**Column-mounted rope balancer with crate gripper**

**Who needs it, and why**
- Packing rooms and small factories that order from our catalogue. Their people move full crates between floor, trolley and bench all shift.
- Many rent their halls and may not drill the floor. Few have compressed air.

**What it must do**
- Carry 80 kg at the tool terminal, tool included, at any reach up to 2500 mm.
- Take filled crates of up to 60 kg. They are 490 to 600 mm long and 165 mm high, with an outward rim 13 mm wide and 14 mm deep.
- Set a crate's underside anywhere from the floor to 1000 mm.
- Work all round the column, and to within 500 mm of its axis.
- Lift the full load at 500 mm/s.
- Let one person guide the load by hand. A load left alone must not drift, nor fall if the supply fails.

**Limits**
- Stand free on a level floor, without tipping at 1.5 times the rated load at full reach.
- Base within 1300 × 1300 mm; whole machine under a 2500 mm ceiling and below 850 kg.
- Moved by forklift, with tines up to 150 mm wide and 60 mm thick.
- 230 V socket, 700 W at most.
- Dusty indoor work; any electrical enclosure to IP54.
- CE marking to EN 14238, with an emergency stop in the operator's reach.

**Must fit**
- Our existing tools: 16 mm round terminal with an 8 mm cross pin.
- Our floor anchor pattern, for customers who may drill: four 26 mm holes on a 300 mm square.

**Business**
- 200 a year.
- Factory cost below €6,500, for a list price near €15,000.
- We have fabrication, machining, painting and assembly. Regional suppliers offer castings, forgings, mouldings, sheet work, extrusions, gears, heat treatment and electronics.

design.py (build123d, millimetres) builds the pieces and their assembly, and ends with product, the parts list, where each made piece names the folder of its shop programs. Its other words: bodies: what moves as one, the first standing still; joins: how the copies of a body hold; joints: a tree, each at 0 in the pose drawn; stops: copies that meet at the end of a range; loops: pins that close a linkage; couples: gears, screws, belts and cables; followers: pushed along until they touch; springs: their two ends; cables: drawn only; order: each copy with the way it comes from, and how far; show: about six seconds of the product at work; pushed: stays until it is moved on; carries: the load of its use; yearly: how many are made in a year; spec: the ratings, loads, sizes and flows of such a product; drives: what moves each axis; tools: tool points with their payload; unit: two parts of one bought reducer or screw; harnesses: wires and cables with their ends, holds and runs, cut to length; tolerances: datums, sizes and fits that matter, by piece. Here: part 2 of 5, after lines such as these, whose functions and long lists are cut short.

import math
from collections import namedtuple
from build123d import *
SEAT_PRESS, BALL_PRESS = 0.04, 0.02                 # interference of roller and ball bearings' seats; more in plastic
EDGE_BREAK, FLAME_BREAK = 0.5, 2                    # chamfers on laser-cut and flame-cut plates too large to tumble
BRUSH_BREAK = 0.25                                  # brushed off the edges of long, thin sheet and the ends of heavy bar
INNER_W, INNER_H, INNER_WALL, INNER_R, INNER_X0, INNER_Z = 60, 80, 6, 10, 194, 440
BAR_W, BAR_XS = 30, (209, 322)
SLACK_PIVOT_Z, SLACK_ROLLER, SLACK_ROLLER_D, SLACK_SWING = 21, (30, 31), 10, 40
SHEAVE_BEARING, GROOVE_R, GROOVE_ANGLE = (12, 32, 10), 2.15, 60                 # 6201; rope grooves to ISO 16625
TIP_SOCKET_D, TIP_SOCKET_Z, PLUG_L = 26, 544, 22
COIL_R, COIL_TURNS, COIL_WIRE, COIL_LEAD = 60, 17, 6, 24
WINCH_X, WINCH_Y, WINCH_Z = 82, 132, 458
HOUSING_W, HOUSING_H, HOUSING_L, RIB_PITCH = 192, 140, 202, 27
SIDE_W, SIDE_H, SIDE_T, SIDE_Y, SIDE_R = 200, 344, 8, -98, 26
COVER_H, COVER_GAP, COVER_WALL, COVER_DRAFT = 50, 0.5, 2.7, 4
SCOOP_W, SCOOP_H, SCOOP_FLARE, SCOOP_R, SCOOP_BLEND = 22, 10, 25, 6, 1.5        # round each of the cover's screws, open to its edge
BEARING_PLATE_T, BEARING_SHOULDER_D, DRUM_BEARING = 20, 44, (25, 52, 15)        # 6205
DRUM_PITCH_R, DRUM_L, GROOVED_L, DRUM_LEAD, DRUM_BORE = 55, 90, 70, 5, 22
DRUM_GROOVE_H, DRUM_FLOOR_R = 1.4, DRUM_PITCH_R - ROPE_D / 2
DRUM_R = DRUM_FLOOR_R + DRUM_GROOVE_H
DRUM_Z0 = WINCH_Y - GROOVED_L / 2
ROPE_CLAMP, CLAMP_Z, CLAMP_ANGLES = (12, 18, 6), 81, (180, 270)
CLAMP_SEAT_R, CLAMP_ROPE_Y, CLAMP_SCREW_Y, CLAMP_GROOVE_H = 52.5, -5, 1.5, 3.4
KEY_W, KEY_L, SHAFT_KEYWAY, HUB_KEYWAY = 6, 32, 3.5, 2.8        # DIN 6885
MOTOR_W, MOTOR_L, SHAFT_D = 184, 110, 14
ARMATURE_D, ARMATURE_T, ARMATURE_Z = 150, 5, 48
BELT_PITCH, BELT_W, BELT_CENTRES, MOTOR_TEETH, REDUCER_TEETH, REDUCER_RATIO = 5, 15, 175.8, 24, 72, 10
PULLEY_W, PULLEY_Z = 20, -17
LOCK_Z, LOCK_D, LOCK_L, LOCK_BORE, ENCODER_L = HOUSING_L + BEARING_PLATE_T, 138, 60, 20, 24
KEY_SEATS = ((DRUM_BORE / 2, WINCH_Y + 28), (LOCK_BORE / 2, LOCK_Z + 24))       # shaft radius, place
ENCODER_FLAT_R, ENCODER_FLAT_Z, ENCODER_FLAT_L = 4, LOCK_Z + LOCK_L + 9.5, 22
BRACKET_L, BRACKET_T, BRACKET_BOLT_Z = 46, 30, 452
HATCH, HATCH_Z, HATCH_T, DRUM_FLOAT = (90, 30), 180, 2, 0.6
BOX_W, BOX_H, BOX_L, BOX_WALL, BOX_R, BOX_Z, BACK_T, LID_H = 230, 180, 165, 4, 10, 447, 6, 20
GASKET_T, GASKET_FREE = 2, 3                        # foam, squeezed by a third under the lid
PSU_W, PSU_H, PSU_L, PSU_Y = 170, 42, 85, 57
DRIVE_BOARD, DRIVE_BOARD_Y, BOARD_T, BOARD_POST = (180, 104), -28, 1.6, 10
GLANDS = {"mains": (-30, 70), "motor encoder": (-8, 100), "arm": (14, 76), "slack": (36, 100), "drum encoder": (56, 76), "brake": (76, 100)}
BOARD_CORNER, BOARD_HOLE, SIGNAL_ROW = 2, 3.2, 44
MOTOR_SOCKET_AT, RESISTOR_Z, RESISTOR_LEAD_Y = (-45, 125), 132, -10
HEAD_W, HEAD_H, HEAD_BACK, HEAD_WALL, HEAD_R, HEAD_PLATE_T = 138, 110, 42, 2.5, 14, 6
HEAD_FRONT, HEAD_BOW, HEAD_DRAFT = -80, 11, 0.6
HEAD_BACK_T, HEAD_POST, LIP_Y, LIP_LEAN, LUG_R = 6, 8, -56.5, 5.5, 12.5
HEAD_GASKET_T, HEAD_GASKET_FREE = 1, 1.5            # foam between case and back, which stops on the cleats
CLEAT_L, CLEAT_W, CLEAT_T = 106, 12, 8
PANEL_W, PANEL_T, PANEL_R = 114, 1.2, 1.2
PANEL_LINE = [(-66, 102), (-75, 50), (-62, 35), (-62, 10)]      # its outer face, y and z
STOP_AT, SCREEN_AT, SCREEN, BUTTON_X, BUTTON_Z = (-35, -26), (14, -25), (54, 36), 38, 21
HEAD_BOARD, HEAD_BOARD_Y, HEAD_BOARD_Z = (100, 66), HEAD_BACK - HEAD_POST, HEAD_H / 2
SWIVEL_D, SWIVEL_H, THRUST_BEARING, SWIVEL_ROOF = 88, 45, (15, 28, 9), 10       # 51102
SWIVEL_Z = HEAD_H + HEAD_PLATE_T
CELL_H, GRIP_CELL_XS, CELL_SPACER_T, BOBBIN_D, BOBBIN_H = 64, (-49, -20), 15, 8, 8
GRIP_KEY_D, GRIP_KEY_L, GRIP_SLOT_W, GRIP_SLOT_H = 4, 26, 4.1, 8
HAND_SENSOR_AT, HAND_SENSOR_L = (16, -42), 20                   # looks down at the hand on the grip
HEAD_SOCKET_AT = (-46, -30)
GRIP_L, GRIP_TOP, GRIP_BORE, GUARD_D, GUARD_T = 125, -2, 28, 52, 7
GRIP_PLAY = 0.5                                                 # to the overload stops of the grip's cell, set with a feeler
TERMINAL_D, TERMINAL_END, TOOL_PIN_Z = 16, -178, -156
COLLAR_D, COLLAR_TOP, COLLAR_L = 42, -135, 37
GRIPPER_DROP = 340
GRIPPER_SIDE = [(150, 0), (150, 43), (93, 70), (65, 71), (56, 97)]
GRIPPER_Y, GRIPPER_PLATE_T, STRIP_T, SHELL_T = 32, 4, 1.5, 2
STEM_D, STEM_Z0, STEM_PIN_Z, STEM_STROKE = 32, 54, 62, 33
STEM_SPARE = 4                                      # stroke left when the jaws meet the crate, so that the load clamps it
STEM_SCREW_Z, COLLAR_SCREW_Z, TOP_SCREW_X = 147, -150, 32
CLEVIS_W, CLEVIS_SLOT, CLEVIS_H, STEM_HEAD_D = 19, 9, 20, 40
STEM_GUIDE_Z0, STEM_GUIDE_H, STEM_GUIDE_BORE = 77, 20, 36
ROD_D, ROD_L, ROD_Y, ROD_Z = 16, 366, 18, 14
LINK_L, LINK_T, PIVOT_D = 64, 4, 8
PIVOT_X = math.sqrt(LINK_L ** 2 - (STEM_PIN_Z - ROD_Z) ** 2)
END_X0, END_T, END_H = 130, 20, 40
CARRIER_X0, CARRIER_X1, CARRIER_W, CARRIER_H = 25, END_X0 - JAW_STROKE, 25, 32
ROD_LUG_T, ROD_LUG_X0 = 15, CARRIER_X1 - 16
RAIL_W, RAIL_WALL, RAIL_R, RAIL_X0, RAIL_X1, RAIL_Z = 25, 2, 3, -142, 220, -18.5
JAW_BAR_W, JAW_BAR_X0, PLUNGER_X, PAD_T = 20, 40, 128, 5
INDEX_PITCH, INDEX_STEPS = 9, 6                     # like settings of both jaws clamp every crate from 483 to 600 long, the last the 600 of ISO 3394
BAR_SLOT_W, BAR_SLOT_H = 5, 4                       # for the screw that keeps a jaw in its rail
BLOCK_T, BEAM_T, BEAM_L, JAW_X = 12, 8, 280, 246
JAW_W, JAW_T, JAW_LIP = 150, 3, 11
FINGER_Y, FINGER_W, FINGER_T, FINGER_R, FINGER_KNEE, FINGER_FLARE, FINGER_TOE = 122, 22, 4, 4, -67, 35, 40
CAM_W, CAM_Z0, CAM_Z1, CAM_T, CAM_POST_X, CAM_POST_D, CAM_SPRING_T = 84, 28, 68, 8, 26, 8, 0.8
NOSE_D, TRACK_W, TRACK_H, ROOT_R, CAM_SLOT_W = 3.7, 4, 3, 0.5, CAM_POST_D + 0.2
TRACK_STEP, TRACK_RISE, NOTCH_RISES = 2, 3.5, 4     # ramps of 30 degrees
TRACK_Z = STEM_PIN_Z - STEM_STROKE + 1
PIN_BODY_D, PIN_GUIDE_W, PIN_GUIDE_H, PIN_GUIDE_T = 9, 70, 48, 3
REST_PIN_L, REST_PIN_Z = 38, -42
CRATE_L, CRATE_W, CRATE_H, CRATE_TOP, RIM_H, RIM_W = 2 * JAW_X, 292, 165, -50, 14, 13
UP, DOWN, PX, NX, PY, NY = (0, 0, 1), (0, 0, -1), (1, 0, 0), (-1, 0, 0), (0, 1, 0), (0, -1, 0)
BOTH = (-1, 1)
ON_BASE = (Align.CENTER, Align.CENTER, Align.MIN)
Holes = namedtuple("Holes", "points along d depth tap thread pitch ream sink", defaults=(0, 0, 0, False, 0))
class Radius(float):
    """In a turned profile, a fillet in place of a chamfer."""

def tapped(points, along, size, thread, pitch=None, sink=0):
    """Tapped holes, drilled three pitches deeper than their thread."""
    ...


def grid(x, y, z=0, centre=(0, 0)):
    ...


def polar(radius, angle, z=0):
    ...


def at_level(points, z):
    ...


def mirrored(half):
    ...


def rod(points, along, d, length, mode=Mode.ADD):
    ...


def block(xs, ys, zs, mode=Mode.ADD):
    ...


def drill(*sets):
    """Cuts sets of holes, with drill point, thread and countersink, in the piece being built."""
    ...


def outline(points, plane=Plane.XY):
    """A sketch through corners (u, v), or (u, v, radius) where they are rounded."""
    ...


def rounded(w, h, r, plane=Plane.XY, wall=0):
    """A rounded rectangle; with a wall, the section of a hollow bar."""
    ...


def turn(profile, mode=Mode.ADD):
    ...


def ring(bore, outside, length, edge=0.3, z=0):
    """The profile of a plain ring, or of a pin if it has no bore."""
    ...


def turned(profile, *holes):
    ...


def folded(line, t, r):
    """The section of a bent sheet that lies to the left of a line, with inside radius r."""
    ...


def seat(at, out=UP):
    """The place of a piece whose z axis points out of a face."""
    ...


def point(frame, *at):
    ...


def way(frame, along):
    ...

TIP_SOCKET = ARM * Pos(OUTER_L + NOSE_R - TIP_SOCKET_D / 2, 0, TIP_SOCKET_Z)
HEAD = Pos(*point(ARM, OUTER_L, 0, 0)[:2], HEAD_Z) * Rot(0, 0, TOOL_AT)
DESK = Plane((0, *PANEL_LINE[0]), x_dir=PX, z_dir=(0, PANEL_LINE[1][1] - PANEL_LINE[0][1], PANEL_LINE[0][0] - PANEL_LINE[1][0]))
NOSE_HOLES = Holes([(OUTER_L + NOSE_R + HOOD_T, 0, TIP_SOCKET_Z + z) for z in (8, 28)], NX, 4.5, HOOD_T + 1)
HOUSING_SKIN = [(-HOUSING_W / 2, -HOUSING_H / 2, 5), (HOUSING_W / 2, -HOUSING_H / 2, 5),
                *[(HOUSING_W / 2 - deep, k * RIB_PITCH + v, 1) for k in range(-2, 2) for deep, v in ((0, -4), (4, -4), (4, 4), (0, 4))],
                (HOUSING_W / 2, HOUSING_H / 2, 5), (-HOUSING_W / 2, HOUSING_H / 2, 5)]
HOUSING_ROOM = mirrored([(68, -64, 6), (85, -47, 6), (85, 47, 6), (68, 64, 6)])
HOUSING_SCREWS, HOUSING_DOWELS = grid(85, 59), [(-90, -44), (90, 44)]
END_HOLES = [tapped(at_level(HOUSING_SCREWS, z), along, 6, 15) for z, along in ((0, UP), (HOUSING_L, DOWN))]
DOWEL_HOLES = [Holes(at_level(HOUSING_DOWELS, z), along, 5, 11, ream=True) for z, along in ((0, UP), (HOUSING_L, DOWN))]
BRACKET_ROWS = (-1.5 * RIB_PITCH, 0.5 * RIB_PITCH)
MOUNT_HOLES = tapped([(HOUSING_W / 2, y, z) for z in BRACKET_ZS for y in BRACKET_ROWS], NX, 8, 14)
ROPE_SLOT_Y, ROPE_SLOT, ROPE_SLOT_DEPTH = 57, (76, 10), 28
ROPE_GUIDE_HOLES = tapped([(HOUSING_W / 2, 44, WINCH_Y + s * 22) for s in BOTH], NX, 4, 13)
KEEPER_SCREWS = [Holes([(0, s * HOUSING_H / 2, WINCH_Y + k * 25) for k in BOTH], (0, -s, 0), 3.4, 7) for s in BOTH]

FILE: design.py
HATCH_HOLES = tapped([(s * (HATCH[0] / 2 + 8), HOUSING_H / 2, HATCH_Z) for s in BOTH], NY, 4, 8)
BACK_SCREWS = [(x, y) for x in (-75, 50) for y in (-25, 25)]
BOX_MOUNT_HOLES = tapped([(-HOUSING_W / 2, y + BOX_Z - WINCH_Z, x + BOX_W / 2) for x, y in BACK_SCREWS], PX, 6, 13)
HOUSING_HOLES = [*END_HOLES, *DOWEL_HOLES, MOUNT_HOLES, ROPE_GUIDE_HOLES, *KEEPER_SCREWS, BOX_MOUNT_HOLES, HATCH_HOLES]
REDUCER_HOLES, REDUCER_PILOT = tapped(grid(35, 35), UP, 6, 12), 60
MOTOR_HOLES, MOTOR_PILOT, BELT_TAKE_UP = tapped(grid(46, 46), UP, 8, 16), 80, 6
COVER_POSTS = grid(72, 96, centre=(0, -38))
POST_HOLES = tapped([(x, y + SIDE_Y, -SIDE_T) for x, y, _ in COVER_POSTS], UP, 5, SIDE_T + 2)
SIDE_HOLES = [Holes(HOUSING_SCREWS + REDUCER_HOLES.points, DOWN, 6.6, SIDE_T + 1), Holes(at_level(HOUSING_DOWELS, 0), DOWN, 5, SIDE_T + 2, ream=True), POST_HOLES]
DRUM_SEAT_D = DRUM_BEARING[1] - BALL_PRESS
LOCK_HOLES = tapped([polar(LOCK_D / 2 - 8, a, BEARING_PLATE_T) for a in (0, 120, 240)], DOWN, 6, 12)
BEARING_PLATE_HOLES = [Holes(HOUSING_SCREWS, UP, 6.6, BEARING_PLATE_T + 1), Holes(at_level(HOUSING_DOWELS, 0), UP, 5, BEARING_PLATE_T + 2, ream=True), LOCK_HOLES]
BRACKET_HOLES = [Holes([(0, y, 0) for y in BRACKET_ROWS], PX, 9, BRACKET_L + 1),
                 tapped([(BAR_XS[0] - WINCH_X - HOUSING_W / 2, BRACKET_BOLT_Z - WINCH_Z, -BRACKET_T / 2)], UP, 12, BRACKET_T + 4)]
DRUM = [(DRUM_BORE / 2, 0, 0.5), (DRUM_R - 2, 0), (DRUM_R, 3.3), (DRUM_R, GROOVED_L - 3.3), (CLAMP_SEAT_R, GROOVED_L), (CLAMP_SEAT_R, DRUM_L, 0.5), (DRUM_BORE / 2, DRUM_L, 0.5)]
ROPE_SCREW_HOLES = [tapped([polar(CLAMP_SEAT_R, a, CLAMP_Z + CLAMP_SCREW_Y)], polar(-1, a), 5, 12) for a in CLAMP_ANGLES]
ROPE_CLAMP_HOLE = Holes([(0, CLAMP_SCREW_Y, ROPE_CLAMP[2])], DOWN, 5.5, ROPE_CLAMP[2] + 1)
DRUM_SHAFT = [(0, WINCH_Y + 2), (DRUM_BORE / 2 + 0.015, WINCH_Y + 2, 1), (DRUM_BORE / 2 + 0.015, DRUM_Z0 + DRUM_L), (15.5, DRUM_Z0 + DRUM_L, 0.5), (15.5, HOUSING_L - DRUM_FLOAT, 0.5),
              (DRUM_BEARING[0] / 2, HOUSING_L - DRUM_FLOAT), (DRUM_BEARING[0] / 2, LOCK_Z - 1, 1), (LOCK_BORE / 2 - 0.01, LOCK_Z - 1), (LOCK_BORE / 2 - 0.01, LOCK_Z + LOCK_L - 2, 1),
              (5, LOCK_Z + LOCK_L - 2), (5, LOCK_Z + LOCK_L + 16, 0.5), (0, LOCK_Z + LOCK_L + 16)]
ENCODER_HOLES = tapped([(0, s * 34, LOCK_L) for s in BOTH], DOWN, 3, 8)
KEEPER_T = 6
KEEPER_HOLES = tapped([(k * 25, 0, 0) for k in BOTH], UP, 3, KEEPER_T + 2)
PULLEY_SCREW = Holes([(15, 0, PULLEY_W + 5)], NX, 5, 7, 5, 7, 0.8)


def make_drum_housing():
    """A ribbed extrusion, with a slot where the rope leaves, and a hatch over the rope's clamps, through which the rope is changed."""
    with BuildPart() as housing:
        extrude(outline(HOUSING_SKIN), HOUSING_L)
        extrude(outline(HOUSING_ROOM), HOUSING_L, mode=Mode.SUBTRACT)
        with BuildSketch(Plane((HOUSING_W / 2, ROPE_SLOT_Y, WINCH_Y), x_dir=UP, z_dir=NX)):
            SlotOverall(*ROPE_SLOT)
        extrude(amount=ROPE_SLOT_DEPTH, mode=Mode.SUBTRACT)
        with BuildSketch(Plane((0, HOUSING_H / 2, HATCH_Z), x_dir=PX, z_dir=NY)):
            SlotOverall(*HATCH)
        extrude(amount=7, mode=Mode.SUBTRACT)
        drill(*HOUSING_HOLES)
    return housing.part


def make_rope_hatch():
    with BuildPart() as hatch:
        extrude(rounded(HATCH[0] + 30, HATCH[1] + 8, 4), HATCH_T)
        rod([(x, 0, 0) for x, _, _ in HATCH_HOLES.points], UP, 4.5, HATCH_T, Mode.SUBTRACT)
    return hatch.part


def make_side_plate():
    with BuildPart() as plate:
        with BuildSketch():
            with Locations((0, SIDE_Y)):
                RectangleRounded(SIDE_W, SIDE_H, 16)
            Circle(REDUCER_PILOT / 2, mode=Mode.SUBTRACT)
            with Locations((0, -BELT_CENTRES)):     # slots to tension the belt
                SlotCenterToCenter(BELT_TAKE_UP, MOTOR_PILOT + 0.6, rotation=90, mode=Mode.SUBTRACT)
                with Locations(*MOTOR_HOLES.points):
                    SlotCenterToCenter(BELT_TAKE_UP, 9, rotation=90, mode=Mode.SUBTRACT)
        extrude(amount=-SIDE_T)
        chamfer([e for side in faces().filter_by(Plane.XY) for e in side.outer_wire().edges()], EDGE_BREAK)
        drill(*SIDE_HOLES)
    return plate.part


def make_bearing_plate():
    with BuildPart() as plate:
        extrude(rounded(HOUSING_W, HOUSING_H, 5), BEARING_PLATE_T)
        Hole(BEARING_SHOULDER_D / 2)
        Cylinder(DRUM_SEAT_D / 2, DRUM_BEARING[2], align=ON_BASE, mode=Mode.SUBTRACT)
        drill(*BEARING_PLATE_HOLES)
    return plate.part


def make_winch_bracket():
    """Slides in between the inner link's cross bars."""
    with BuildPart() as bracket:
        with Locations((BRACKET_L / 2, INNER_Z - WINCH_Z)):
            Box(BRACKET_L, INNER_H - 1, BRACKET_T)
        drill(*BRACKET_HOLES)
    return bracket.part


def make_drum():
    """The rope runs out of its round groove onto the plain end, under two clamps; 4.4 dead turns stay on at the end of the stroke."""
    with BuildPart() as groove:
        with BuildLine() as path:
            Helix(DRUM_LEAD, DRUM_LEAD, DRUM_FLOOR_R)
        with BuildSketch(Plane.XZ), Locations((DRUM_FLOOR_R + GROOVE_R, 0)):
            Circle(GROOVE_R)
        sweep(path=path.line, is_frenet=True)
    with BuildPart() as drum:
        turn(DRUM)
        for k in range(-1, GROOVED_L // DRUM_LEAD + 1):
            with Locations((0, 0, k * DRUM_LEAD)):
                add(groove.part, mode=Mode.SUBTRACT)
        block((0, DRUM_BORE / 2 + HUB_KEYWAY), (-KEY_W / 2, KEY_W / 2), (0, DRUM_L), Mode.SUBTRACT)
        drill(*ROPE_SCREW_HOLES)
    return drum.part


def make_rope_clamp():
    """Its groove is shallower than the rope, which its screw squeezes on the drum."""
    with BuildPart() as clamp:
        Box(*ROPE_CLAMP, align=ON_BASE)
        with Locations((0, CLAMP_ROPE_Y)):
            Box(ROPE_CLAMP[0], 2 * GROOVE_R, CLAMP_GROOVE_H, align=ON_BASE, mode=Mode.SUBTRACT)
        drill(ROPE_CLAMP_HOLE)
    return clamp.part


def make_drum_shaft():
    with BuildPart() as shaft:
        turn(DRUM_SHAFT)
        with BuildSketch(*[Plane((r - SHAFT_KEYWAY, 0, z), x_dir=UP, z_dir=PX) for r, z in KEY_SEATS]):
            SlotOverall(KEY_L, KEY_W)
        with BuildSketch(Plane((ENCODER_FLAT_R, 0, ENCODER_FLAT_Z), x_dir=UP, z_dir=PX)):
            SlotOverall(ENCODER_FLAT_L, KEY_W)
        extrude(amount=KEY_W, mode=Mode.SUBTRACT)
    return shaft.part


def make_key():
    with BuildPart() as key:
        with BuildSketch(Plane.YZ):
            SlotOverall(KEY_L, KEY_W, rotation=90)
        extrude(amount=KEY_W)
    return key.part


def make_rope_guide():
    with BuildPart() as guide:
        with BuildSketch():
            with Locations((0, -4)):
                RectangleRounded(90, 32, 4)
            SlotOverall(ROPE_SLOT[0] - 2, 7, mode=Mode.SUBTRACT)
            with Locations(*[(z - WINCH_Y, y - ROPE_SLOT_Y) for _, y, z in ROPE_GUIDE_HOLES.points]):
                Circle(2.25, mode=Mode.SUBTRACT)
        extrude(amount=KEEPER_T)
    return guide.part


def make_rope_keeper():
    """Lies 1 mm over the wound rope, so that a slack turn stays in its groove."""
    with BuildPart() as keeper:
        extrude(rounded(GROOVED_L, 24, 2), KEEPER_T)
        drill(KEEPER_HOLES)
    return keeper.part


def scoop(x, y, z, wall):
    """The room round a screw's head, from its floor at z out over the cover's edge."""
    with BuildPart() as room:
        with BuildSketch(Plane.XY.offset(z)):
            SlotCenterPoint((1.4 * x, y), (x, y), SCOOP_W - 2 * wall * math.tan(math.radians(45 - SCOOP_FLARE / 2)))
        extrude(amount=SCOOP_H + 1, taper=-SCOOP_FLARE)
        fillet(edges().group_by(Axis.Z)[0], SCOOP_R - wall)
    return room.part


def tray(w, h, height, corner, edge, wall=0, scoops=()):
    """A drafted, round-edged form; with a wall, the outside of the sheet drawn over it."""
    with BuildPart() as form:
        extrude(rounded(w + 2 * wall, h + 2 * wall, corner + wall), height + wall, taper=COVER_DRAFT)
        fillet(edges().group_by(Axis.Z)[-1], edge + wall)
        for x, y, _ in scoops:
            add(scoop(x, y, height + wall - SCOOP_H, wall), mode=Mode.SUBTRACT)
            fillet(edges(Select.NEW), SCOOP_BLEND + wall)
    return form.part


COVER_FORM = (SIDE_W - 7, SIDE_H - 7, COVER_H - COVER_GAP, SIDE_R - 6, 11)
COVER_HOLES = Holes(at_level(COVER_POSTS, COVER_FORM[2] + COVER_WALL - SCOOP_H), DOWN, 6, COVER_WALL + 1)


def formed(form, holes, scoops=()):
    with BuildPart() as cover:
        add(tray(*form, COVER_WALL, scoops))
        add(tray(*form, 0, scoops), mode=Mode.SUBTRACT)
        drill(holes)
    return cover.part


def make_winch_cover():
    return formed(COVER_FORM, COVER_HOLES, COVER_POSTS)


def make_motor():
    with BuildPart() as motor:
        extrude(rounded(MOTOR_W, MOTOR_W, 42), MOTOR_L)
        fillet(edges().group_by(Axis.Z)[-1], 10)
        for z in (20, 80):                          # joints of the end shields
            extrude(rounded(MOTOR_W + 2, MOTOR_W + 2, 43, Plane.XY.offset(z), 3), 2, mode=Mode.SUBTRACT)
        turn([(0, -4), (MOTOR_PILOT / 2, -4, 0.5), (MOTOR_PILOT / 2, MOTOR_L), (34, MOTOR_L), (34, MOTOR_L + 42, 3), (0, MOTOR_L + 42)])
        rod([polar(62, a, MOTOR_L) for a in range(45, 360, 90)], UP, 20, 6)         # brush caps
        block((MOTOR_W / 2 - 4, MOTOR_W / 2 + 24), (-18, 18), (12, 46))             # terminal box
        rod([(MOTOR_W / 2 + 14, 18, 29)], PY, 18, 20)
        rod([(0, 0, -4)], UP, SHAFT_D + 0.06, MOTOR_L, Mode.SUBTRACT)
        rod([(0, 0, ARMATURE_Z - 0.5)], UP, ARMATURE_D + 2, ARMATURE_T + 1, Mode.SUBTRACT)
        drill(MOTOR_HOLES)
    return motor.part


def keyed_shaft(d, z0, z1, key_w, key_zs):
    with BuildPart() as shaft:
        turn(ring(0, d, z1 - z0, 0.8, z0))
        block((0, d / 2 + key_w / 2 - 0.5), (-key_w / 2, key_w / 2), key_zs)
    return shaft.part


def make_motor_shaft():
    with BuildPart() as rotor:
        add(keyed_shaft(SHAFT_D, PULLEY_Z - 30, MOTOR_L - 4.1, 5, (PULLEY_Z - 28, PULLEY_Z - 2)))
        rod([(0, 0, ARMATURE_Z)], UP, ARMATURE_D, ARMATURE_T)
    return rotor.part


def make_reducer():
    with BuildPart() as reducer:
        extrude(rounded(90, 90, 8), 24)
        turn([(0, -5), (REDUCER_PILOT / 2 - 0.01, -5, 0.5), (REDUCER_PILOT / 2 - 0.01, 0), (44, 0), (44, DRUM_Z0 - 8, 2), (30, DRUM_Z0 - 8), (30, DRUM_Z0 - 4), (0, DRUM_Z0 - 4)])
        rod([(0, 0, -5)], UP, SHAFT_D + 0.06, 50, Mode.SUBTRACT)
        rod([(0, 0, 45)], UP, 30.06, 60, Mode.SUBTRACT)
        drill(REDUCER_HOLES)
    return reducer.part


def make_reducer_input():
    return keyed_shaft(SHAFT_D, PULLEY_Z - 30, 44.9, 5, (PULLEY_Z - 28, PULLEY_Z - 2))


def make_reducer_output():
    with BuildPart() as shaft:
        add(keyed_shaft(DRUM_BORE, DRUM_Z0 - 2, WINCH_Y, KEY_W, (DRUM_Z0 + 3, WINCH_Y - 3)))
        rod([(0, 0, DRUM_Z0)], DOWN, 30, DRUM_Z0 - 45.1)
    return shaft.part


def tip_radius(teeth):
    return teeth * BELT_PITCH / math.tau - 0.57     # HTD 5M: the pitch line lies 0.57 outside the tips


def make_pulley(teeth):
    r = tip_radius(teeth)
    with BuildPart() as pulley:
        with BuildSketch():
            Circle(r)
            with PolarLocations(r - 0.6, teeth):
                Circle(1.55, mode=Mode.SUBTRACT)
        extrude(amount=PULLEY_W)
        if teeth == MOTOR_TEETH:
            rod([(0, 0, 0), (0, 0, PULLEY_W - 1.5)], UP, 2 * r + 6, 1.5)            # flanges
        rod([(0, 0, PULLEY_W)], UP, 30, 10)
        Hole(SHAFT_D / 2)
        block((0, SHAFT_D / 2 + 2.3), (-2.5, 2.5), (0, PULLEY_W + 10), Mode.SUBTRACT)
        drill(PULLEY_SCREW)
    return pulley.part


def make_belt():
    small, large = tip_radius(MOTOR_TEETH), tip_radius(REDUCER_TEETH)
    lean = math.asin((large - small) / BELT_CENTRES)
    with BuildPart() as belt:
        with BuildSketch():
            for back, mode in ((1.7, Mode.ADD), (0, Mode.SUBTRACT)):
                a, b, c, d = mirrored([((r + back) * math.cos(lean), y - (r + back) * math.sin(lean)) for r, y in ((small, -BELT_CENTRES), (large, 0))])
                with BuildLine():
                    Line(a, b)
                    ThreePointArc(b, (0, large + back), c)
                    Line(c, d)
                    ThreePointArc(d, (0, -BELT_CENTRES - small - back), a)
                make_face(mode=mode)
        extrude(amount=BELT_W)
    return belt.part


def make_safety_lock():
    """A friction brake on the drum's own shaft. It holds 1.6 times the load's 44 N m, and slips at 1270 N in the rope, so it cannot stop the drum dead."""
    r = LOCK_D / 2
    with BuildPart() as lock:
        turn([(19.05, 0), (r, 0), (r, 24), (r - 3, 24), (r - 3, 28), (r, 28), (r, LOCK_L, 2), (12, LOCK_L), (12, LOCK_L - 5), (19.05, LOCK_L - 5)])
        rod(at_level(LOCK_HOLES.points, 0), UP, 6.6, LOCK_L, Mode.SUBTRACT)
        drill(ENCODER_HOLES)
    return lock.part


def make_lock_hub():
    with BuildPart() as hub:
        turn(ring(LOCK_BORE, 38, LOCK_L - 4.1, 0.3, -1))
        block((0, LOCK_BORE / 2 + HUB_KEYWAY), (-KEY_W / 2, KEY_W / 2), (-1, LOCK_L), Mode.SUBTRACT)
    return hub.part


def make_drum_encoder():
    with BuildPart() as encoder:
        extrude(rounded(14, 78, 5), 2)
        turn(ring(0, 58, ENCODER_L, 1))
        rod([(0, 0, 0)], UP, 16.1, 19, Mode.SUBTRACT)
        rod(at_level(ENCODER_HOLES.points, 0), UP, 3.4, 2, Mode.SUBTRACT)
    return encoder.part


def make_encoder_hub():
    """Its D-shaped bore takes the flat on the drum shaft."""
    with BuildPart() as hub:
        turn(ring(10, 16, 18.9))
        block((ENCODER_FLAT_R, 6), (-4, 4), (0, 18.9))
    return hub.part


def make_slack_switch():
    with BuildPart() as switch:
        extrude(rounded(48, 30, 3), 14)
        block((-6, 6), (-6, 6), (14, SLACK_PIVOT_Z + 6))
        rod([(0, -6, SLACK_PIVOT_Z)], PY, 5.1, 12, Mode.SUBTRACT)
        rod([(s * 18, 0, 0) for s in BOTH], UP, 4.5, 14, Mode.SUBTRACT)
    return switch.part


def make_slack_lever():
    """The taut rope holds it down against the switch's 3 N spring, and the contact shut. Under about 20 N the roller lifts the rope, and the contact opens."""
    with BuildPart() as lever:
        with BuildSketch(*[Plane.XZ.offset(s * 7.2) for s in BOTH]):
            SlotCenterPoint((SLACK_ROLLER[0] / 2, (SLACK_PIVOT_Z + SLACK_ROLLER[1]) / 2), SLACK_ROLLER, 8)
        extrude(amount=1, both=True)
        rod([(0, -8, SLACK_PIVOT_Z)], PY, 5, 16)
        rod([(SLACK_ROLLER[0], -32, SLACK_ROLLER[1])], PY, SLACK_ROLLER_D, 64)
    return lever.part


# ================================================================ control box
BOX_ROOM = mirrored([(BOX_W / 2 - BOX_WALL - u, s * (BOX_H / 2 - BOX_WALL - v), 4) for s, u, v in ((-1, 22, 0), (-1, 0, 22), (1, 0, 22), (1, 22, 0))])
BOX_CORNERS = grid(BOX_W / 2 - 11, BOX_H / 2 - 11)
BOX_END_HOLES = [tapped(at_level(BOX_CORNERS, z), along, 5, 12) for z, along in ((BACK_T, UP), (BACK_T + BOX_L, DOWN))]
GLAND_HOLES = tapped([(x, -BOX_H / 2, z) for x, z in GLANDS.values()], PY, 12, BOX_WALL + 3, 1.5)
MOTOR_SOCKET_HOLE = tapped([(MOTOR_SOCKET_AT[0], BOX_H / 2, MOTOR_SOCKET_AT[1])], NY, 20, BOX_WALL + 3, 1.5)
RESISTOR_HOLES = tapped([(-BOX_W / 2, s * 58, RESISTOR_Z) for s in BOTH], PX, 4, BOX_WALL + 2)
BOX_HOLES = [*BOX_END_HOLES, GLAND_HOLES, MOTOR_SOCKET_HOLE, RESISTOR_HOLES, Holes([(-BOX_W / 2, RESISTOR_LEAD_Y, RESISTOR_Z)], PX, 12, BOX_WALL + 1)]
DRIVE_BOARD_SCREWS = grid(DRIVE_BOARD[0] / 2 - 5, DRIVE_BOARD[1] / 2 - 5) + [(-37, s * (DRIVE_BOARD[1] / 2 - 5), 0) for s in BOTH]
BOARD_POST_HOLES = tapped([(x, y + DRIVE_BOARD_Y, BACK_T) for x, y, _ in DRIVE_BOARD_SCREWS], DOWN, 3, BACK_T + 1)
PSU_HOLES = tapped([(s * (PSU_W / 2 + 8), PSU_Y - 5, BACK_T) for s in BOTH], DOWN, 4, BACK_T + 2)
EARTH_STUD_HOLES = tapped([(100, 20, BACK_T), (-100, 28, BACK_T), (-100, -45, BACK_T)], DOWN, 4, BACK_T + 2)       # on bare spots: mains, motor and supply
BACK_HOLES = [Holes(BOX_CORNERS, UP, 5.5, BACK_T + 1, sink=11.3), Holes(at_level(BACK_SCREWS, 0), UP, 6.6, BACK_T + 1), BOARD_POST_HOLES, PSU_HOLES, EARTH_STUD_HOLES]
LID_FORM = (BOX_W - 7, BOX_H - 7, LID_H - GASKET_T, BOX_R - 2, 3)
LID_HOLES = Holes(at_level(BOX_CORNERS, LID_FORM[2] + COVER_WALL), DOWN, 6, COVER_WALL + 1)


def make_back_plate():
    with BuildPart() as plate:
        extrude(rounded(BOX_W, BOX_H, BOX_R), BACK_T)
        drill(*BACK_HOLES)
    return plate.part


def make_control_case():
    with BuildPart() as case:
        extrude(rounded(BOX_W, BOX_H, BOX_R, Plane.XY.offset(BACK_T)), BOX_L)
        extrude(outline(BOX_ROOM, Plane.XY.offset(BACK_T)), BOX_L, mode=Mode.SUBTRACT)
        drill(*BOX_HOLES)
    return case.part


def make_lid_gasket():
    with BuildPart() as gasket:
        extrude(rounded(BOX_W, BOX_H, BOX_R, wall=5), GASKET_FREE)
    return gasket.part


def make_control_lid():
    return formed(LID_FORM, LID_HOLES)


def board(size, screws):
    with BuildPart() as card:
        extrude(rounded(*size, BOARD_CORNER), BOARD_T)
        rod(screws, UP, BOARD_HOLE, BOARD_T, Mode.SUBTRACT)
    return card.part


def make_drive_board():
    return board(DRIVE_BOARD, DRIVE_BOARD_SCREWS)


def make_power_supply():
    with BuildPart() as supply:
        block((-PSU_W / 2, PSU_W / 2), (PSU_Y - PSU_H / 2, PSU_Y + PSU_H / 2), (0, PSU_L))
        block((-PSU_W / 2 - 14, PSU_W / 2 + 14), (PSU_Y - 15, PSU_Y + 5), (0, 2))
        with Locations((0, PSU_Y, PSU_L)), GridLocations(10, 0, 15, 1):
            Box(4, PSU_H - 12, 4, mode=Mode.SUBTRACT)
        rod(at_level(PSU_HOLES.points, 0), UP, 4.5, 2, Mode.SUBTRACT)
    return supply.part


def make_braking_resistor():
    with BuildPart() as resistor:
        block((-2, 0), (-66, 66), (-14, 14))
        extrude(rounded(100, 28, 2, Plane.YZ), -12)
        rod([(0, y, 0) for _, y, _ in RESISTOR_HOLES.points], NX, 4.5, 2, Mode.SUBTRACT)
    return resistor.part


def make_motor_socket():
    with BuildPart() as socket:
        turn([(0, -8), (10, -8), (10, 0), (13, 0), (13, 26, 3), (0, 26)])
        rod([(0, 0, 14)], PY, 19, 26)
    return socket.part


# ================================================================ control head
def head_wall(y):
    """Roof and floor thicken toward the front by the hollow's draft."""
    return HEAD_WALL + (HEAD_BACK - HEAD_GASKET_T - y) * math.tan(math.radians(HEAD_DRAFT))


HEAD_REAR = Plane.XZ.shift_origin((0, 0, HEAD_H / 2)).offset(HEAD_GASKET_T - HEAD_BACK)
WINDOW = (PANEL_W + 0.8, PANEL_LINE[0][1] - PANEL_LINE[3][1] + 0.8)
WINDOW_PLANE = Plane.XZ.shift_origin((0, 0, (PANEL_LINE[0][1] + PANEL_LINE[3][1]) / 2)).offset(-LIP_Y)
GRIP_CELL_Z = head_wall(-7) + CELL_SPACER_T
SLEEVE_TOP = GRIP_CELL_Z - BOBBIN_H
CLEAT_Y, CLEAT_RISE = HEAD_BACK - CLEAT_W / 2, (HEAD_H - CLEAT_T) / 2 - head_wall(HEAD_BACK - CLEAT_W)
CLEAT_HOLES = [tapped([(s * 48, 0, CLEAT_T / 2) for s in BOTH], DOWN, 4, CLEAT_T + 2), tapped([(s * 30, CLEAT_W / 2, 0) for s in BOTH], NY, 4, CLEAT_W + 2)]
CLEAT_SCREWS, NUT_SCREWS = [(x, CLEAT_Y) for x, _, _ in CLEAT_HOLES[0].points], [(s * 31, -44) for s in BOTH]
HEAD_PLATE_SCREWS = CLEAT_SCREWS + NUT_SCREWS
HEAD_BACK_HOLES = Holes(grid(CLEAT_HOLES[1].points[1][0], CLEAT_RISE, -HEAD_BACK_T), UP, 4.5, HEAD_BACK_T + 1)
HEAD_BOARD_SCREWS = grid(HEAD_BOARD[0] / 2 - 5, HEAD_BOARD[1] / 2 - 5)
PANEL_SCREWS = [DESK.location * Pos(s * 52, -5) for s in BOTH] + [seat((s * 52, PANEL_LINE[3][0], 15), NY) for s in BOTH]
PANEL_PILOTS = [Holes([tuple(place.position)], tuple(way(place, DOWN)), 2.3, 11) for place in PANEL_SCREWS]
HEAD_POST_HOLES = tapped(HEAD_BOARD_SCREWS, DOWN, 3, HEAD_BACK_T + 1)
THRUST_Z = SWIVEL_H - SWIVEL_ROOF - THRUST_BEARING[2]
THRUST_SEAT_R = (THRUST_BEARING[1] - BALL_PRESS) / 2
THRUST_SEAT_T, THRUST_ROOM_R = 3, THRUST_BEARING[1] / 2 + 0.75          # the washer that turns runs free of the bore
THRUST_SEAT_Z = SWIVEL_H - SWIVEL_ROOF - THRUST_SEAT_T
RACE_PRESS, SWIVEL_PLAY = 0.01, 0.08                            # the race drops over the spindle's neck, which runs in the housing, onto a k6 seat
RACE_SEAT_R, SPINDLE_NECK_R = (THRUST_BEARING[0] + RACE_PRESS) / 2, (THRUST_BEARING[0] - SWIVEL_PLAY) / 2
SWIVEL_HOUSING = [(THRUST_ROOM_R, 0, 0.5), (SWIVEL_D / 2, 0, 0.5), (SWIVEL_D / 2, SWIVEL_H, 3), (THRUST_BEARING[0] / 2, SWIVEL_H, 0.5),
                  (THRUST_BEARING[0] / 2, SWIVEL_H - SWIVEL_ROOF), (THRUST_SEAT_R, SWIVEL_H - SWIVEL_ROOF), (THRUST_SEAT_R, THRUST_SEAT_Z + 0.8), (THRUST_ROOM_R, THRUST_SEAT_Z)]
SWIVEL_HOLES = tapped(grid(22, 22), UP, 6, 13)
SPINDLE_END, SPINDLE_AF, SPINDLE_FLAT_H = SWIVEL_H + 10, 13, 8  # flats for a spanner
SWIVEL_SPINDLE = [(0, THRUST_Z - 12), (12.5, THRUST_Z - 12, 0.5), (12.5, THRUST_Z), (RACE_SEAT_R, THRUST_Z), (RACE_SEAT_R, THRUST_SEAT_Z),
                  (SPINDLE_NECK_R, THRUST_SEAT_Z + 1), (SPINDLE_NECK_R, SPINDLE_END, 0.8), (0, SPINDLE_END)]
TERMINAL_HOLE = tapped([(0, 0, SPINDLE_END)], DOWN, 8, 18)
ROD_TOP = HEAD_H - CELL_H
LOAD_ROD = [(0, TERMINAL_END), (TERMINAL_D / 2, TERMINAL_END, 1), (TERMINAL_D / 2, ROD_TOP), (4.7, ROD_TOP), (4.7, ROD_TOP + 3.5), (6, ROD_TOP + 3.5),
            (6, ROD_TOP + 15, 1.2), (0, ROD_TOP + 15)]
GRIP_END = GRIP_TOP - GRIP_L
GRIP_SLEEVE = [(9, GRIP_END, 0.5), (GRIP_BORE / 2, GRIP_END, 1), (GRIP_BORE / 2, SLEEVE_TOP - 5), (24, SLEEVE_TOP - 5, 0.5), (24, SLEEVE_TOP, 0.5), (9, SLEEVE_TOP, 0.5)]
SLEEVE_HOLE = tapped([(GRIP_CELL_XS[1], 0, SLEEVE_TOP)], DOWN, 3, 6)
GRIP_KEY_HOLE = Holes([(-TERMINAL_D / 2, 0, GRIP_END + GRIP_SLOT_H / 2)], PX, GRIP_KEY_D, TERMINAL_D + 2, ream=True)
GRIP_CELL_HOLES = tapped([(GRIP_CELL_XS[0], s * 3.5, GRIP_CELL_Z) for s in BOTH], UP, 3, 10)
CELL_SPACER_HOLES = Holes(GRIP_CELL_HOLES.points, DOWN, 3.4, CELL_SPACER_T + 1)

HEAD_OPENINGS = [(0, 0, HEAD_H, 76), (*HEAD_SOCKET_AT, HEAD_H, 20), *[(x, y, HEAD_H, 4.5) for x, y in HEAD_PLATE_SCREWS],
                 (0, 0, 0, GRIP_BORE + 3), (*HAND_SENSOR_AT, 0, 8.3), *[(x, y, 0, 3.3) for x, y, _ in GRIP_CELL_HOLES.points], *[(x, y, 0, 4.5) for x, y in CLEAT_SCREWS]]
CELL_HOLES = [Holes([(0, 0, z)], along, 12, 17, 12, 17, 1.75) for z, along in ((0, UP), (CELL_H, DOWN))]
HEAD_PLATE_HOLES = Holes(at_level(HEAD_PLATE_SCREWS, HEAD_PLATE_T), DOWN, 4.5, HEAD_PLATE_T + 1)
HEAD_SOCKET_HOLE = tapped([(*HEAD_SOCKET_AT, HEAD_PLATE_T)], DOWN, 16, HEAD_PLATE_T + 3, 1.5)
TIP_SOCKET_HOLES = tapped([(TIP_SOCKET_D / 2, 0, z - TIP_SOCKET_Z) for _, _, z in NOSE_HOLES.points], NX, 4, 9)
HAND_GUARD = ring(TERMINAL_D + 0.05, GUARD_D, GUARD_T, 0.8, GRIP_END - GRIP_PLAY - GUARD_T)
GUARD_HOLE = tapped([(0, GUARD_D / 2, GRIP_END - GRIP_PLAY - GUARD_T / 2)], NY, 4, 20)
GRIP_COLLAR_HOLE = tapped([(0, -14, 6)], PY, 6, 8)


def cross_hole(d, z):
    """The tool pin's hole through a round piece of this diameter."""
    return Holes([(-d / 2, 0, z)], PX, 8.1, d + 1)


def head_side(inset):
    """The case's side view with its bowed front, drawn out across the case."""
    with BuildPart() as side:
        extrude(outline([(2 * HEAD_BACK, -1), (2 * HEAD_BACK, HEAD_H + 1), (HEAD_FRONT + HEAD_BOW + inset, HEAD_H + 1), (HEAD_FRONT + inset, HEAD_H / 2, 60),
                         (HEAD_FRONT + HEAD_BOW + inset, -1)], Plane.YZ), HEAD_W, both=True)
    return side.part


def head_brow():
    """All that lies before the leaning plane on which hollow and window meet."""
    with BuildPart() as brow:
        extrude(outline([(LIP_Y, 0), (LIP_Y - LIP_LEAN, HEAD_H), (2 * HEAD_FRONT, HEAD_H), (2 * HEAD_FRONT, 0)], Plane.YZ), HEAD_W, both=True)
    return brow.part


def head_room():
    """The hollow, which draws out to the rear; a lip is left round the panel's window, and a boss for each of its screws."""
    with BuildPart() as lip:
        extrude(rounded(WINDOW[0] + 4, WINDOW[1] + 4, 2.8, WINDOW_PLANE), 30, taper=-1)
        add(head_brow(), mode=Mode.INTERSECT)
        for place in PANEL_SCREWS:
            with Locations(seat((place * Pos(0, 0, -7)).position - (0, 4, 0), PY)):
                Cone(2.9, 2.6, 10, align=ON_BASE)
    with BuildPart() as room:
        extrude(rounded(HEAD_W - 2 * HEAD_WALL - 1, HEAD_H - 2 * HEAD_WALL, HEAD_R - HEAD_WALL, HEAD_REAR), HEAD_BACK - HEAD_FRONT, taper=HEAD_DRAFT)
        add(head_side(HEAD_WALL + 0.5), mode=Mode.INTERSECT)
        add(lip.part, mode=Mode.SUBTRACT)
    return room.part


def head_window():
    """The panel's window, which draws out to the front; a lug is left behind each corner of the panel."""
    behind = [p[:2] for p in folded(PANEL_LINE, PANEL_T, PANEL_R)[4:]]
    above = Vector(behind[-1]) + (Vector(behind[-1]) - Vector(behind[-2])) / 2
    with BuildPart() as lugs:
        with BuildSketch(WINDOW_PLANE), GridLocations(*WINDOW, 2, 2):
            Circle(LUG_R)
        extrude(amount=20, taper=1)
        extrude(outline([(0, 0), (behind[0][0], 0), *behind[1:3], (above.X, above.Y), (0, above.Y)], Plane.YZ), HEAD_W, both=True, mode=Mode.INTERSECT)
    with BuildPart() as window:
        extrude(rounded(*WINDOW, 0.8, WINDOW_PLANE), 50, taper=-1)
        add(lugs.part, mode=Mode.SUBTRACT)
        add(head_brow(), mode=Mode.INTERSECT)
    return window.part


def head_moulding():
    top = HEAD_W / 2 - HEAD_H / 2 * math.tan(math.radians(HEAD_DRAFT))
    with BuildPart() as case:
        extrude(outline(mirrored([(top, -HEAD_H / 2, HEAD_R), (HEAD_W / 2, 0), (top, HEAD_H / 2, HEAD_R)]), HEAD_REAR), HEAD_W)
        add(head_side(0), mode=Mode.INTERSECT)
        fillet([e for e in edges() if e.bounding_box().max.Y < 0 and e.bounding_box().size.X < HEAD_W - HEAD_R], 4)
        add([head_room(), head_window()], mode=Mode.SUBTRACT)
        for x, y, z, d in HEAD_OPENINGS:
            with Locations(Plane((x, y, z), z_dir=DOWN if z else UP)):
                Cone(d / 2 + 0.1, d / 2, 5, align=ON_BASE, mode=Mode.SUBTRACT)
    return case.part


def make_head_case():
    with BuildPart() as case:
        add(head_moulding())
        drill(*PANEL_PILOTS)
    return case.part


def make_head_back():
    with BuildPart() as back:
        extrude(rounded(HEAD_W - 1, HEAD_H, HEAD_R), -HEAD_BACK_T)
        drill(HEAD_POST_HOLES, HEAD_BACK_HOLES)
    return back.part


def make_head_gasket():
    with BuildPart() as gasket:
        extrude(rounded(HEAD_W - 1, HEAD_H, HEAD_R, wall=HEAD_WALL), -HEAD_GASKET_FREE)
    return gasket.part


def make_back_cleat():
    with BuildPart() as cleat:
        Box(CLEAT_L, CLEAT_W, CLEAT_T)
        drill(*CLEAT_HOLES)
    return cleat.part


def make_cell_spacer():
    with BuildPart() as spacer:
        block((GRIP_CELL_XS[0] - 5, GRIP_CELL_XS[0] + 5), (-7, 7), (GRIP_CELL_Z - CELL_SPACER_T, GRIP_CELL_Z))
        drill(CELL_SPACER_HOLES)
    return spacer.part


def make_panel():
    with BuildPart() as panel:
        extrude(outline(folded(PANEL_LINE, PANEL_T, PANEL_R), Plane.YZ), PANEL_W / 2, both=True)
        with BuildSketch(DESK):
            with Locations(STOP_AT):
                Circle(8.1)
            with Locations(SCREEN_AT):
                RectangleRounded(SCREEN[0] + 0.6, SCREEN[1] + 0.6, 1)
        extrude(amount=-PANEL_T, mode=Mode.SUBTRACT)
        rod([(s * BUTTON_X, PANEL_LINE[3][0], BUTTON_Z) for s in BOTH], PY, 12.2, PANEL_T, Mode.SUBTRACT)
        with Locations(*PANEL_SCREWS):
            Hole(1.7, 2 * PANEL_T)
    return panel.part


def make_head_plate():
    with BuildPart() as plate:
        extrude(rounded(126, 96, 12, Plane((0, -6, 0))), HEAD_PLATE_T)
        Hole(6.5)
        rod(SWIVEL_HOLES.points, UP, 6.6, HEAD_PLATE_T, Mode.SUBTRACT)
        drill(HEAD_SOCKET_HOLE, HEAD_PLATE_HOLES)
    return plate.part


def make_swivel_housing():
    return turned(SWIVEL_HOUSING, SWIVEL_HOLES)


def make_swivel_spindle():
    with BuildPart() as spindle:
        turn(SWIVEL_SPINDLE)
        for s in BOTH:
            block((-SPINDLE_AF, SPINDLE_AF), (s * SPINDLE_AF / 2, s * SPINDLE_AF), (SPINDLE_END - SPINDLE_FLAT_H, SPINDLE_END), Mode.SUBTRACT)
        drill(TERMINAL_HOLE)
    return spindle.part


def make_load_rod():
    return turned(LOAD_ROD, cross_hole(TERMINAL_D, TOOL_PIN_Z), GRIP_KEY_HOLE)


def make_grip_sleeve():
    """Floats on the load rod, which takes its side forces by two bushes and its twist by a cross pin in this slot."""
    with BuildPart() as sleeve:
        turn(GRIP_SLEEVE)
        block((-GRIP_BORE, GRIP_BORE), (-GRIP_SLOT_W / 2, GRIP_SLOT_W / 2), (GRIP_END, GRIP_END + GRIP_SLOT_H), Mode.SUBTRACT)
        drill(SLEEVE_HOLE)
    return sleeve.part


def make_grip_mount():
    """The sleeve hangs from its load cell by this rubber bobbin, which is soft sideways, so the cell feels only up and down."""
    return turned([*shank(3, 4), (BOBBIN_D / 2, 0), (BOBBIN_D / 2, BOBBIN_H), (1.5, BOBBIN_H), (1.5, BOBBIN_H - 5), (0, BOBBIN_H - 5)])


def make_hand_sensor():
    return turned([(0, -HAND_SENSOR_L), (4, -HAND_SENSOR_L), (4, 0), (6, 0), (6, 1.5, 0.5), (0, 1.5)])


def make_grip():
    with BuildPart() as grip:
        with BuildSketch(Plane.XZ):
            with BuildLine():
                Polyline((19, -GRIP_L), (GRIP_BORE / 2, -GRIP_L), (GRIP_BORE / 2, 0), (33, 0), (33, -5), (18.5, -6))
                ThreePointArc((18.5, -6), (22.5, -70), (19, -GRIP_L))
            make_face()
            fillet([v for v in vertices() if v.X > GRIP_BORE / 2 + 1], 2)
        revolve(axis=Axis.Z)
    return grip.part


def make_hand_guard():
    """Also the grip's lower overload stop."""
    return turned(HAND_GUARD, GUARD_HOLE)


def make_grip_collar():
    """The grip's upper overload stop."""
    return turned(ring(TERMINAL_D + 0.02, 28, 12, 0.5), GRIP_COLLAR_HOLE)


def make_head_board():
    return board(HEAD_BOARD, HEAD_BOARD_SCREWS)


def make_load_cell():
    with BuildPart() as cell:
        Box(50, 19, CELL_H, align=ON_BASE)
        block((-25, 14), (-10, 10), (17, 21), Mode.SUBTRACT)
        block((-14, 25), (-10, 10), (CELL_H - 21, CELL_H - 17), Mode.SUBTRACT)
        rod([(0, -10, CELL_H / 2)], PY, 14, 20, Mode.SUBTRACT)
        drill(*CELL_HOLES)
    return cell.part


def make_grip_cell():
    with BuildPart() as cell:
        block((GRIP_CELL_XS[0] - 5, GRIP_CELL_XS[1] + 5), (-7, 7), (GRIP_CELL_Z, GRIP_CELL_Z + 10))
        with BuildSketch(Plane.XZ), Locations((sum(GRIP_CELL_XS) / 2, GRIP_CELL_Z + 5)):
            SlotOverall(16, 6)
        extrude(amount=7, both=True, mode=Mode.SUBTRACT)
        rod(at_level(SLEEVE_HOLE.points, GRIP_CELL_Z), UP, 3.4, 10, Mode.SUBTRACT)
        drill(GRIP_CELL_HOLES)
    return cell.part


def make_stop_button():
    with BuildPart() as button:
        turn([(0, -24), (8, -24), (8, 0), (11, 0), (11, 8), (15, 8), (15, 19), (0, 19)])
        fillet(edges().group_by(Axis.Z)[-1], 4)
        with Locations((0, 0, 14)), PolarLocations(15.6, 12):
            Cylinder(1.3, 12, mode=Mode.SUBTRACT)
    return button.part


def make_push_button():
    return turned([(0, -16), (6, -16), (6, 0), (9, 0), (9, 3, 1), (6, 3), (6, 5.5, 1), (0, 5.5)])


def make_screen():
    with BuildPart() as screen:
        extrude(rounded(*SCREEN, 1), -PANEL_T)
        extrude(rounded(SCREEN[0] + 8, SCREEN[1] + 8, 1, Plane.XY.offset(-PANEL_T)), -7)
    return screen.part


def make_rope_terminal():
    return turned([(0, -15), (4, -15, 0.6), (4, 8), (5.5, 8), (5.5, 14), (4, 16), (4, 42, 1), (0, 42)])


def make_coil_plug():
    return turned([(0, -6), (5, -6), (5, 0), (7.5, 0), (7.5, 12), (5, PLUG_L), (0, PLUG_L)])


def make_head_socket():
    return turned([(0, -12), (8, -12), (8, 0), (9.5, 0), (9.5, 4, 0.5), (5, 4), (5, -3), (0, -3)])


def make_tip_socket():
    return turned([(5, 0), (TIP_SOCKET_D / 2, 0, 1), (TIP_SOCKET_D / 2, 36, 1), (0, 36), (0, 7), (5, 7)], TIP_SOCKET_HOLES)


COIL_BOTTOM = Vector(*HEAD_SOCKET_AT, SWIVEL_Z + 4 + PLUG_L)
COIL_TOP = (HEAD.inverse() * TIP_SOCKET * Pos(0, 0, -PLUG_L)).position


def make_coiled_cable():
    """It hangs round the rope; its own weight opens the upper turns and closes the lower."""
    start, end = (math.degrees(math.atan2(p.Y, p.X)) for p in (COIL_BOTTOM, COIL_TOP))
    wound = 360 * COIL_TURNS + (start - end) % 360
    rise, steps = COIL_TOP.Z - COIL_BOTTOM.Z - 2 * COIL_LEAD, 8 * COIL_TURNS
    turns = [polar(COIL_R, start - wound * t, COIL_BOTTOM.Z + COIL_LEAD + rise * (0.2 * t + 0.8 * t * t)) for t in (k / steps for k in range(1, steps))]
    with BuildPart() as coil:
        with BuildLine() as path:
            Spline(COIL_BOTTOM, *turns, COIL_TOP, tangents=(UP, UP), tangent_scalars=(1, 1))
        with BuildSketch(Plane(COIL_BOTTOM)):
            Circle(COIL_WIRE / 2)
        sweep(path=Wire([path.edge().trim(k / (2 * COIL_TURNS), (k + 1) / (2 * COIL_TURNS)) for k in range(2 * COIL_TURNS)]))
    return coil.part


# ================================================================ gripper
STEM_TOP = GRIPPER_DROP + COLLAR_TOP
STEM_R = STEM_D / 2 - 0.02                          # f7, for its ISO 3547 bush
STEM = [(0, STEM_Z0), (STEM_HEAD_D / 2, STEM_Z0, 1), (STEM_HEAD_D / 2, STEM_GUIDE_Z0 - STEM_SPARE, 0.3), (STEM_R, STEM_GUIDE_Z0 - STEM_SPARE),
        (STEM_R, STEM_TOP, 1), (0, STEM_TOP)]
NOSE_Y = GRIPPER_Y - CAM_T - 0.5
STEM_PIN_R = PIVOT_D / 2 + 0.02
STEM_PIN = [(0, -CLEVIS_W / 2), (STEM_PIN_R, -CLEVIS_W / 2, 0.8), (STEM_PIN_R, CLEVIS_W / 2), (PIN_BODY_D / 2, CLEVIS_W / 2), (PIN_BODY_D / 2, NOSE_Y, 0.5),
            (NOSE_D / 2, NOSE_Y, Radius(ROOT_R)), (NOSE_D / 2, NOSE_Y + TRACK_H, 0.3), (0, NOSE_Y + TRACK_H)]
STEM_SCREW_HOLE = tapped([(0, -STEM_D / 2, STEM_SCREW_Z)], PY, 6, 10)
COLLAR_SCREW_HOLE = tapped([(0, -COLLAR_D / 2, COLLAR_SCREW_Z)], PY, 6, 8)
STEM_HOLES = [Holes([(0, 0, STEM_TOP)], DOWN, TERMINAL_D + 0.1, COLLAR_TOP - TERMINAL_END + 3, ream=True), cross_hole(STEM_D, GRIPPER_DROP + TOOL_PIN_Z),
              Holes([(0, -CLEVIS_W / 2, STEM_PIN_Z)], PY, PIVOT_D, CLEVIS_W + 2, ream=True), STEM_SCREW_HOLE]
TOOL_COLLAR = ring(STEM_D + 0.1, COLLAR_D, COLLAR_L, 1, COLLAR_TOP - COLLAR_L)
GUIDE_SCREWS = [(s * 31, 88) for s in BOTH]
SHELL_LINE = mirrored(GRIPPER_SIDE)[::-1]
POST_SCREWS = [(s * 97, 55) for s in BOTH]
PLATE_POST = ring(0, 10, 2 * GRIPPER_Y, 0.5, -GRIPPER_Y)
PLATE_POST_HOLES = [tapped([(0, 0, s * GRIPPER_Y)], (0, 0, -s), 5, 14) for s in BOTH]
END_X, END_SCREW_Z = END_X0 + END_T / 2, 32
STRIP_SCREWS = [(s * 57, 24) for s in BOTH]
LATCH_SCREWS = [(s * CAM_POST_X, (CAM_Z0 + CAM_Z1) / 2) for s in BOTH]
LATCH_POST_H = CAM_T + 4
LATCH_POST = [(0, 0), (CAM_POST_D / 2 - 0.05, 0, 0.3), (CAM_POST_D / 2 - 0.05, CAM_T + CAM_SPRING_T), (7, CAM_T + CAM_SPRING_T), (7, LATCH_POST_H, 0.5), (0, LATCH_POST_H)]
LATCH_POST_HOLE = tapped([(0, 0, 0)], UP, 4, CAM_T + 6)
CAM_TRAVEL = 4 * TRACK_STEP
# The pin's way through the heart cam: down one side to a first pocket, up into the notch, down to a second pocket, and up the other side.
# After each reversal it runs straight for two rises, which puts it under the next ramp.
TRACK = [(u * TRACK_STEP, TRACK_Z + v * TRACK_RISE) for u, v in (
    (0, 12), (0, 6.25), (3.5, 2.75), (3.5, 2.5), (1, 0), (1, -2), (1, 2), (-1, NOTCH_RISES), (-1, 2),
    (-3, 0), (-3, -2), (-3, 2), (-4, 3), (-4, 4.25), (0, 8.25))]


def from_both_sides(points, size, thread):
    return [tapped([(x, s * GRIPPER_Y, z) for x, z in points], (0, -s, 0), size, thread) for s in BOTH]


TOP_HOLES = tapped([(s * TOP_SCREW_X, 0, STEM_GUIDE_Z0 + STEM_GUIDE_H) for s in BOTH], DOWN, 4, 8)
STEM_GUIDE_HOLES = [TOP_HOLES, *from_both_sides(GUIDE_SCREWS, 5, 14)]
SHELL_HOLES = tapped([(END_T / 2, s * 9, END_SCREW_Z) for s in BOTH], NX, 4, 12)
END_BLOCK_HOLES = [SHELL_HOLES, Holes([(-END_T / 2, s * ROD_Y, ROD_Z) for s in BOTH], PX, ROD_D + 2, END_T + 2, ream=True), *from_both_sides([(0, END_SCREW_Z)], 5, 14)]
END_SCREWS = [(s * END_X, END_SCREW_Z) for s in BOTH]
PLATE_SCREWS = GUIDE_SCREWS + POST_SCREWS + END_SCREWS
STRIP_HOLES = tapped(at_level(STRIP_SCREWS, GRIPPER_PLATE_T), DOWN, 4, GRIPPER_PLATE_T + 2)
LINK_HOLES = Holes([(0, 0, 0), (LINK_L, 0, 0)], UP, PIVOT_D + 0.08, LINK_T + 2, ream=True)
SLIDE_ROD = ring(0, 15.875, ROD_L, 1, -ROD_L / 2)       # 5/8 inch ground bar runs in the 16 mm bores
SLIDE_ROD_HOLE = Holes([(0, -ROD_D / 2, PIVOT_X)], PY, PIVOT_D, ROD_D + 2, ream=True)
CARRIER_HOLES = [Holes([(CARRIER_X0, 0, 0)], PX, ROD_D, CARRIER_X1 - CARRIER_X0 + 2, ream=True), Holes([(PIVOT_X, -CARRIER_W / 2, 0)], PY, PIVOT_D, CARRIER_W + 2, ream=True)]
ROD_LUG_HOLE = Holes([(ROD_LUG_X0, 2 * ROD_Y, 0)], PX, ROD_D + 2, ROD_LUG_T + 2, ream=True)
RAIL_HOLE = Holes([(PLUNGER_X, -RAIL_W / 2, 0)], PY, 6.5, RAIL_WALL + 1)
PLUNGER_HOLE = tapped([(0, 0, PAD_T)], DOWN, 10, PAD_T + 2, 1)
BLOCK_X = JAW_X - BEAM_T - BLOCK_T
INDEX_HOLES = Holes([(PLUNGER_X - INDEX_PITCH * k, -JAW_BAR_W / 2, 0) for k in range(INDEX_STEPS + 1)], PY, 6.1, JAW_BAR_W + 1)
RAIL_STOP_HOLE = tapped([(PLUNGER_X, 0, -RAIL_W / 2)], UP, 4, RAIL_WALL + 2)
BAR_SLOT_X, BAR_SLOT_L = PLUNGER_X - INDEX_PITCH * INDEX_STEPS / 2, INDEX_PITCH * INDEX_STEPS + BAR_SLOT_W
BLOCK_HOLES = tapped([(s * 26, 0, 0) for s in BOTH], UP, 8, BLOCK_T + 3)
BEAM_BOLTS = [(x - ROD_Y, 0, 0) for x, _, _ in BLOCK_HOLES.points]
JAW_SCREW_HOLES = tapped([(s * 58, 0, BEAM_T) for s in BOTH], DOWN, 6, BEAM_T + 2)
FINGER_SCREW_HOLES = tapped(grid(FINGER_Y, 5.5, BEAM_T), DOWN, 5, BEAM_T + 2)
JAW_LINE = [(JAW_X, RAIL_Z + RAIL_W / 2), (JAW_X, CRATE_TOP - RIM_H), (JAW_X - JAW_LIP, CRATE_TOP - RIM_H)]
FINGER_LINE = [JAW_LINE[0], (JAW_X, FINGER_KNEE), tuple(point(Pos(JAW_X, FINGER_KNEE), *polar(FINGER_TOE, FINGER_FLARE - 90))[:2])]
REST_PIN = ring(0, 10, REST_PIN_L, 0.8)
REST_PIN_HOLE = tapped([(0, 0, 0)], UP, 5, 10)


def make_stem():
    """The load hangs on its two links, which clamp the crate with 0.44 of it; its head meets the stem guide only when the jaws shut on nothing."""
    with BuildPart() as stem:
        turn(STEM)
        for ys in ((-STEM_D, -CLEVIS_W / 2), (-CLEVIS_SLOT / 2, CLEVIS_SLOT / 2), (CLEVIS_W / 2, STEM_D)):
            block((-STEM_D, STEM_D), ys, (STEM_Z0, STEM_Z0 + CLEVIS_H), Mode.SUBTRACT)
        drill(*STEM_HOLES)
    return stem.part


def make_tool_collar():
    return turned(TOOL_COLLAR, cross_hole(COLLAR_D, TOOL_PIN_Z), COLLAR_SCREW_HOLE)


def make_stem_pin():
    """Carries both links; its nose runs in the latch cam."""
    return turned(STEM_PIN)


def make_stem_guide():
    with BuildPart() as guide:
        block((-42, 42), (-GRIPPER_Y, GRIPPER_Y), (STEM_GUIDE_Z0, STEM_GUIDE_Z0 + STEM_GUIDE_H))
        rod([(0, 0, STEM_GUIDE_Z0)], UP, STEM_GUIDE_BORE, STEM_GUIDE_H, Mode.SUBTRACT)
        drill(*STEM_GUIDE_HOLES)
    return guide.part


def make_end_block():
    with BuildPart() as end:
        Box(END_T, 2 * GRIPPER_Y, END_H, align=ON_BASE)
        drill(*END_BLOCK_HOLES)
    return end.part


def make_gripper_shell():
    """The band that closes the housing round the edges of its two plates."""
    with BuildPart() as shell:
        extrude(outline(folded(SHELL_LINE, SHELL_T, SHELL_T), Plane.XZ), GRIPPER_Y + GRIPPER_PLATE_T, both=True)
        chamfer(edges().filter_by(Plane.XZ) + edges().filter_by(Axis.Y).group_by(Axis.Z)[0], BRUSH_BREAK)
        rod([(0, 0, STEM_GUIDE_Z0)], UP, STEM_D + 2, 40, Mode.SUBTRACT)
        rod(TOP_HOLES.points, UP, 4.5, SHELL_T, Mode.SUBTRACT)
        rod([(-ROD_L / 2, s * ROD_Y, ROD_Z) for s in BOTH], PX, ROD_D + 2, ROD_L, Mode.SUBTRACT)
        rod([(-ROD_L / 2, y, z) for _, y, z in SHELL_HOLES.points], PX, 4.5, ROD_L, Mode.SUBTRACT)
    return shell.part
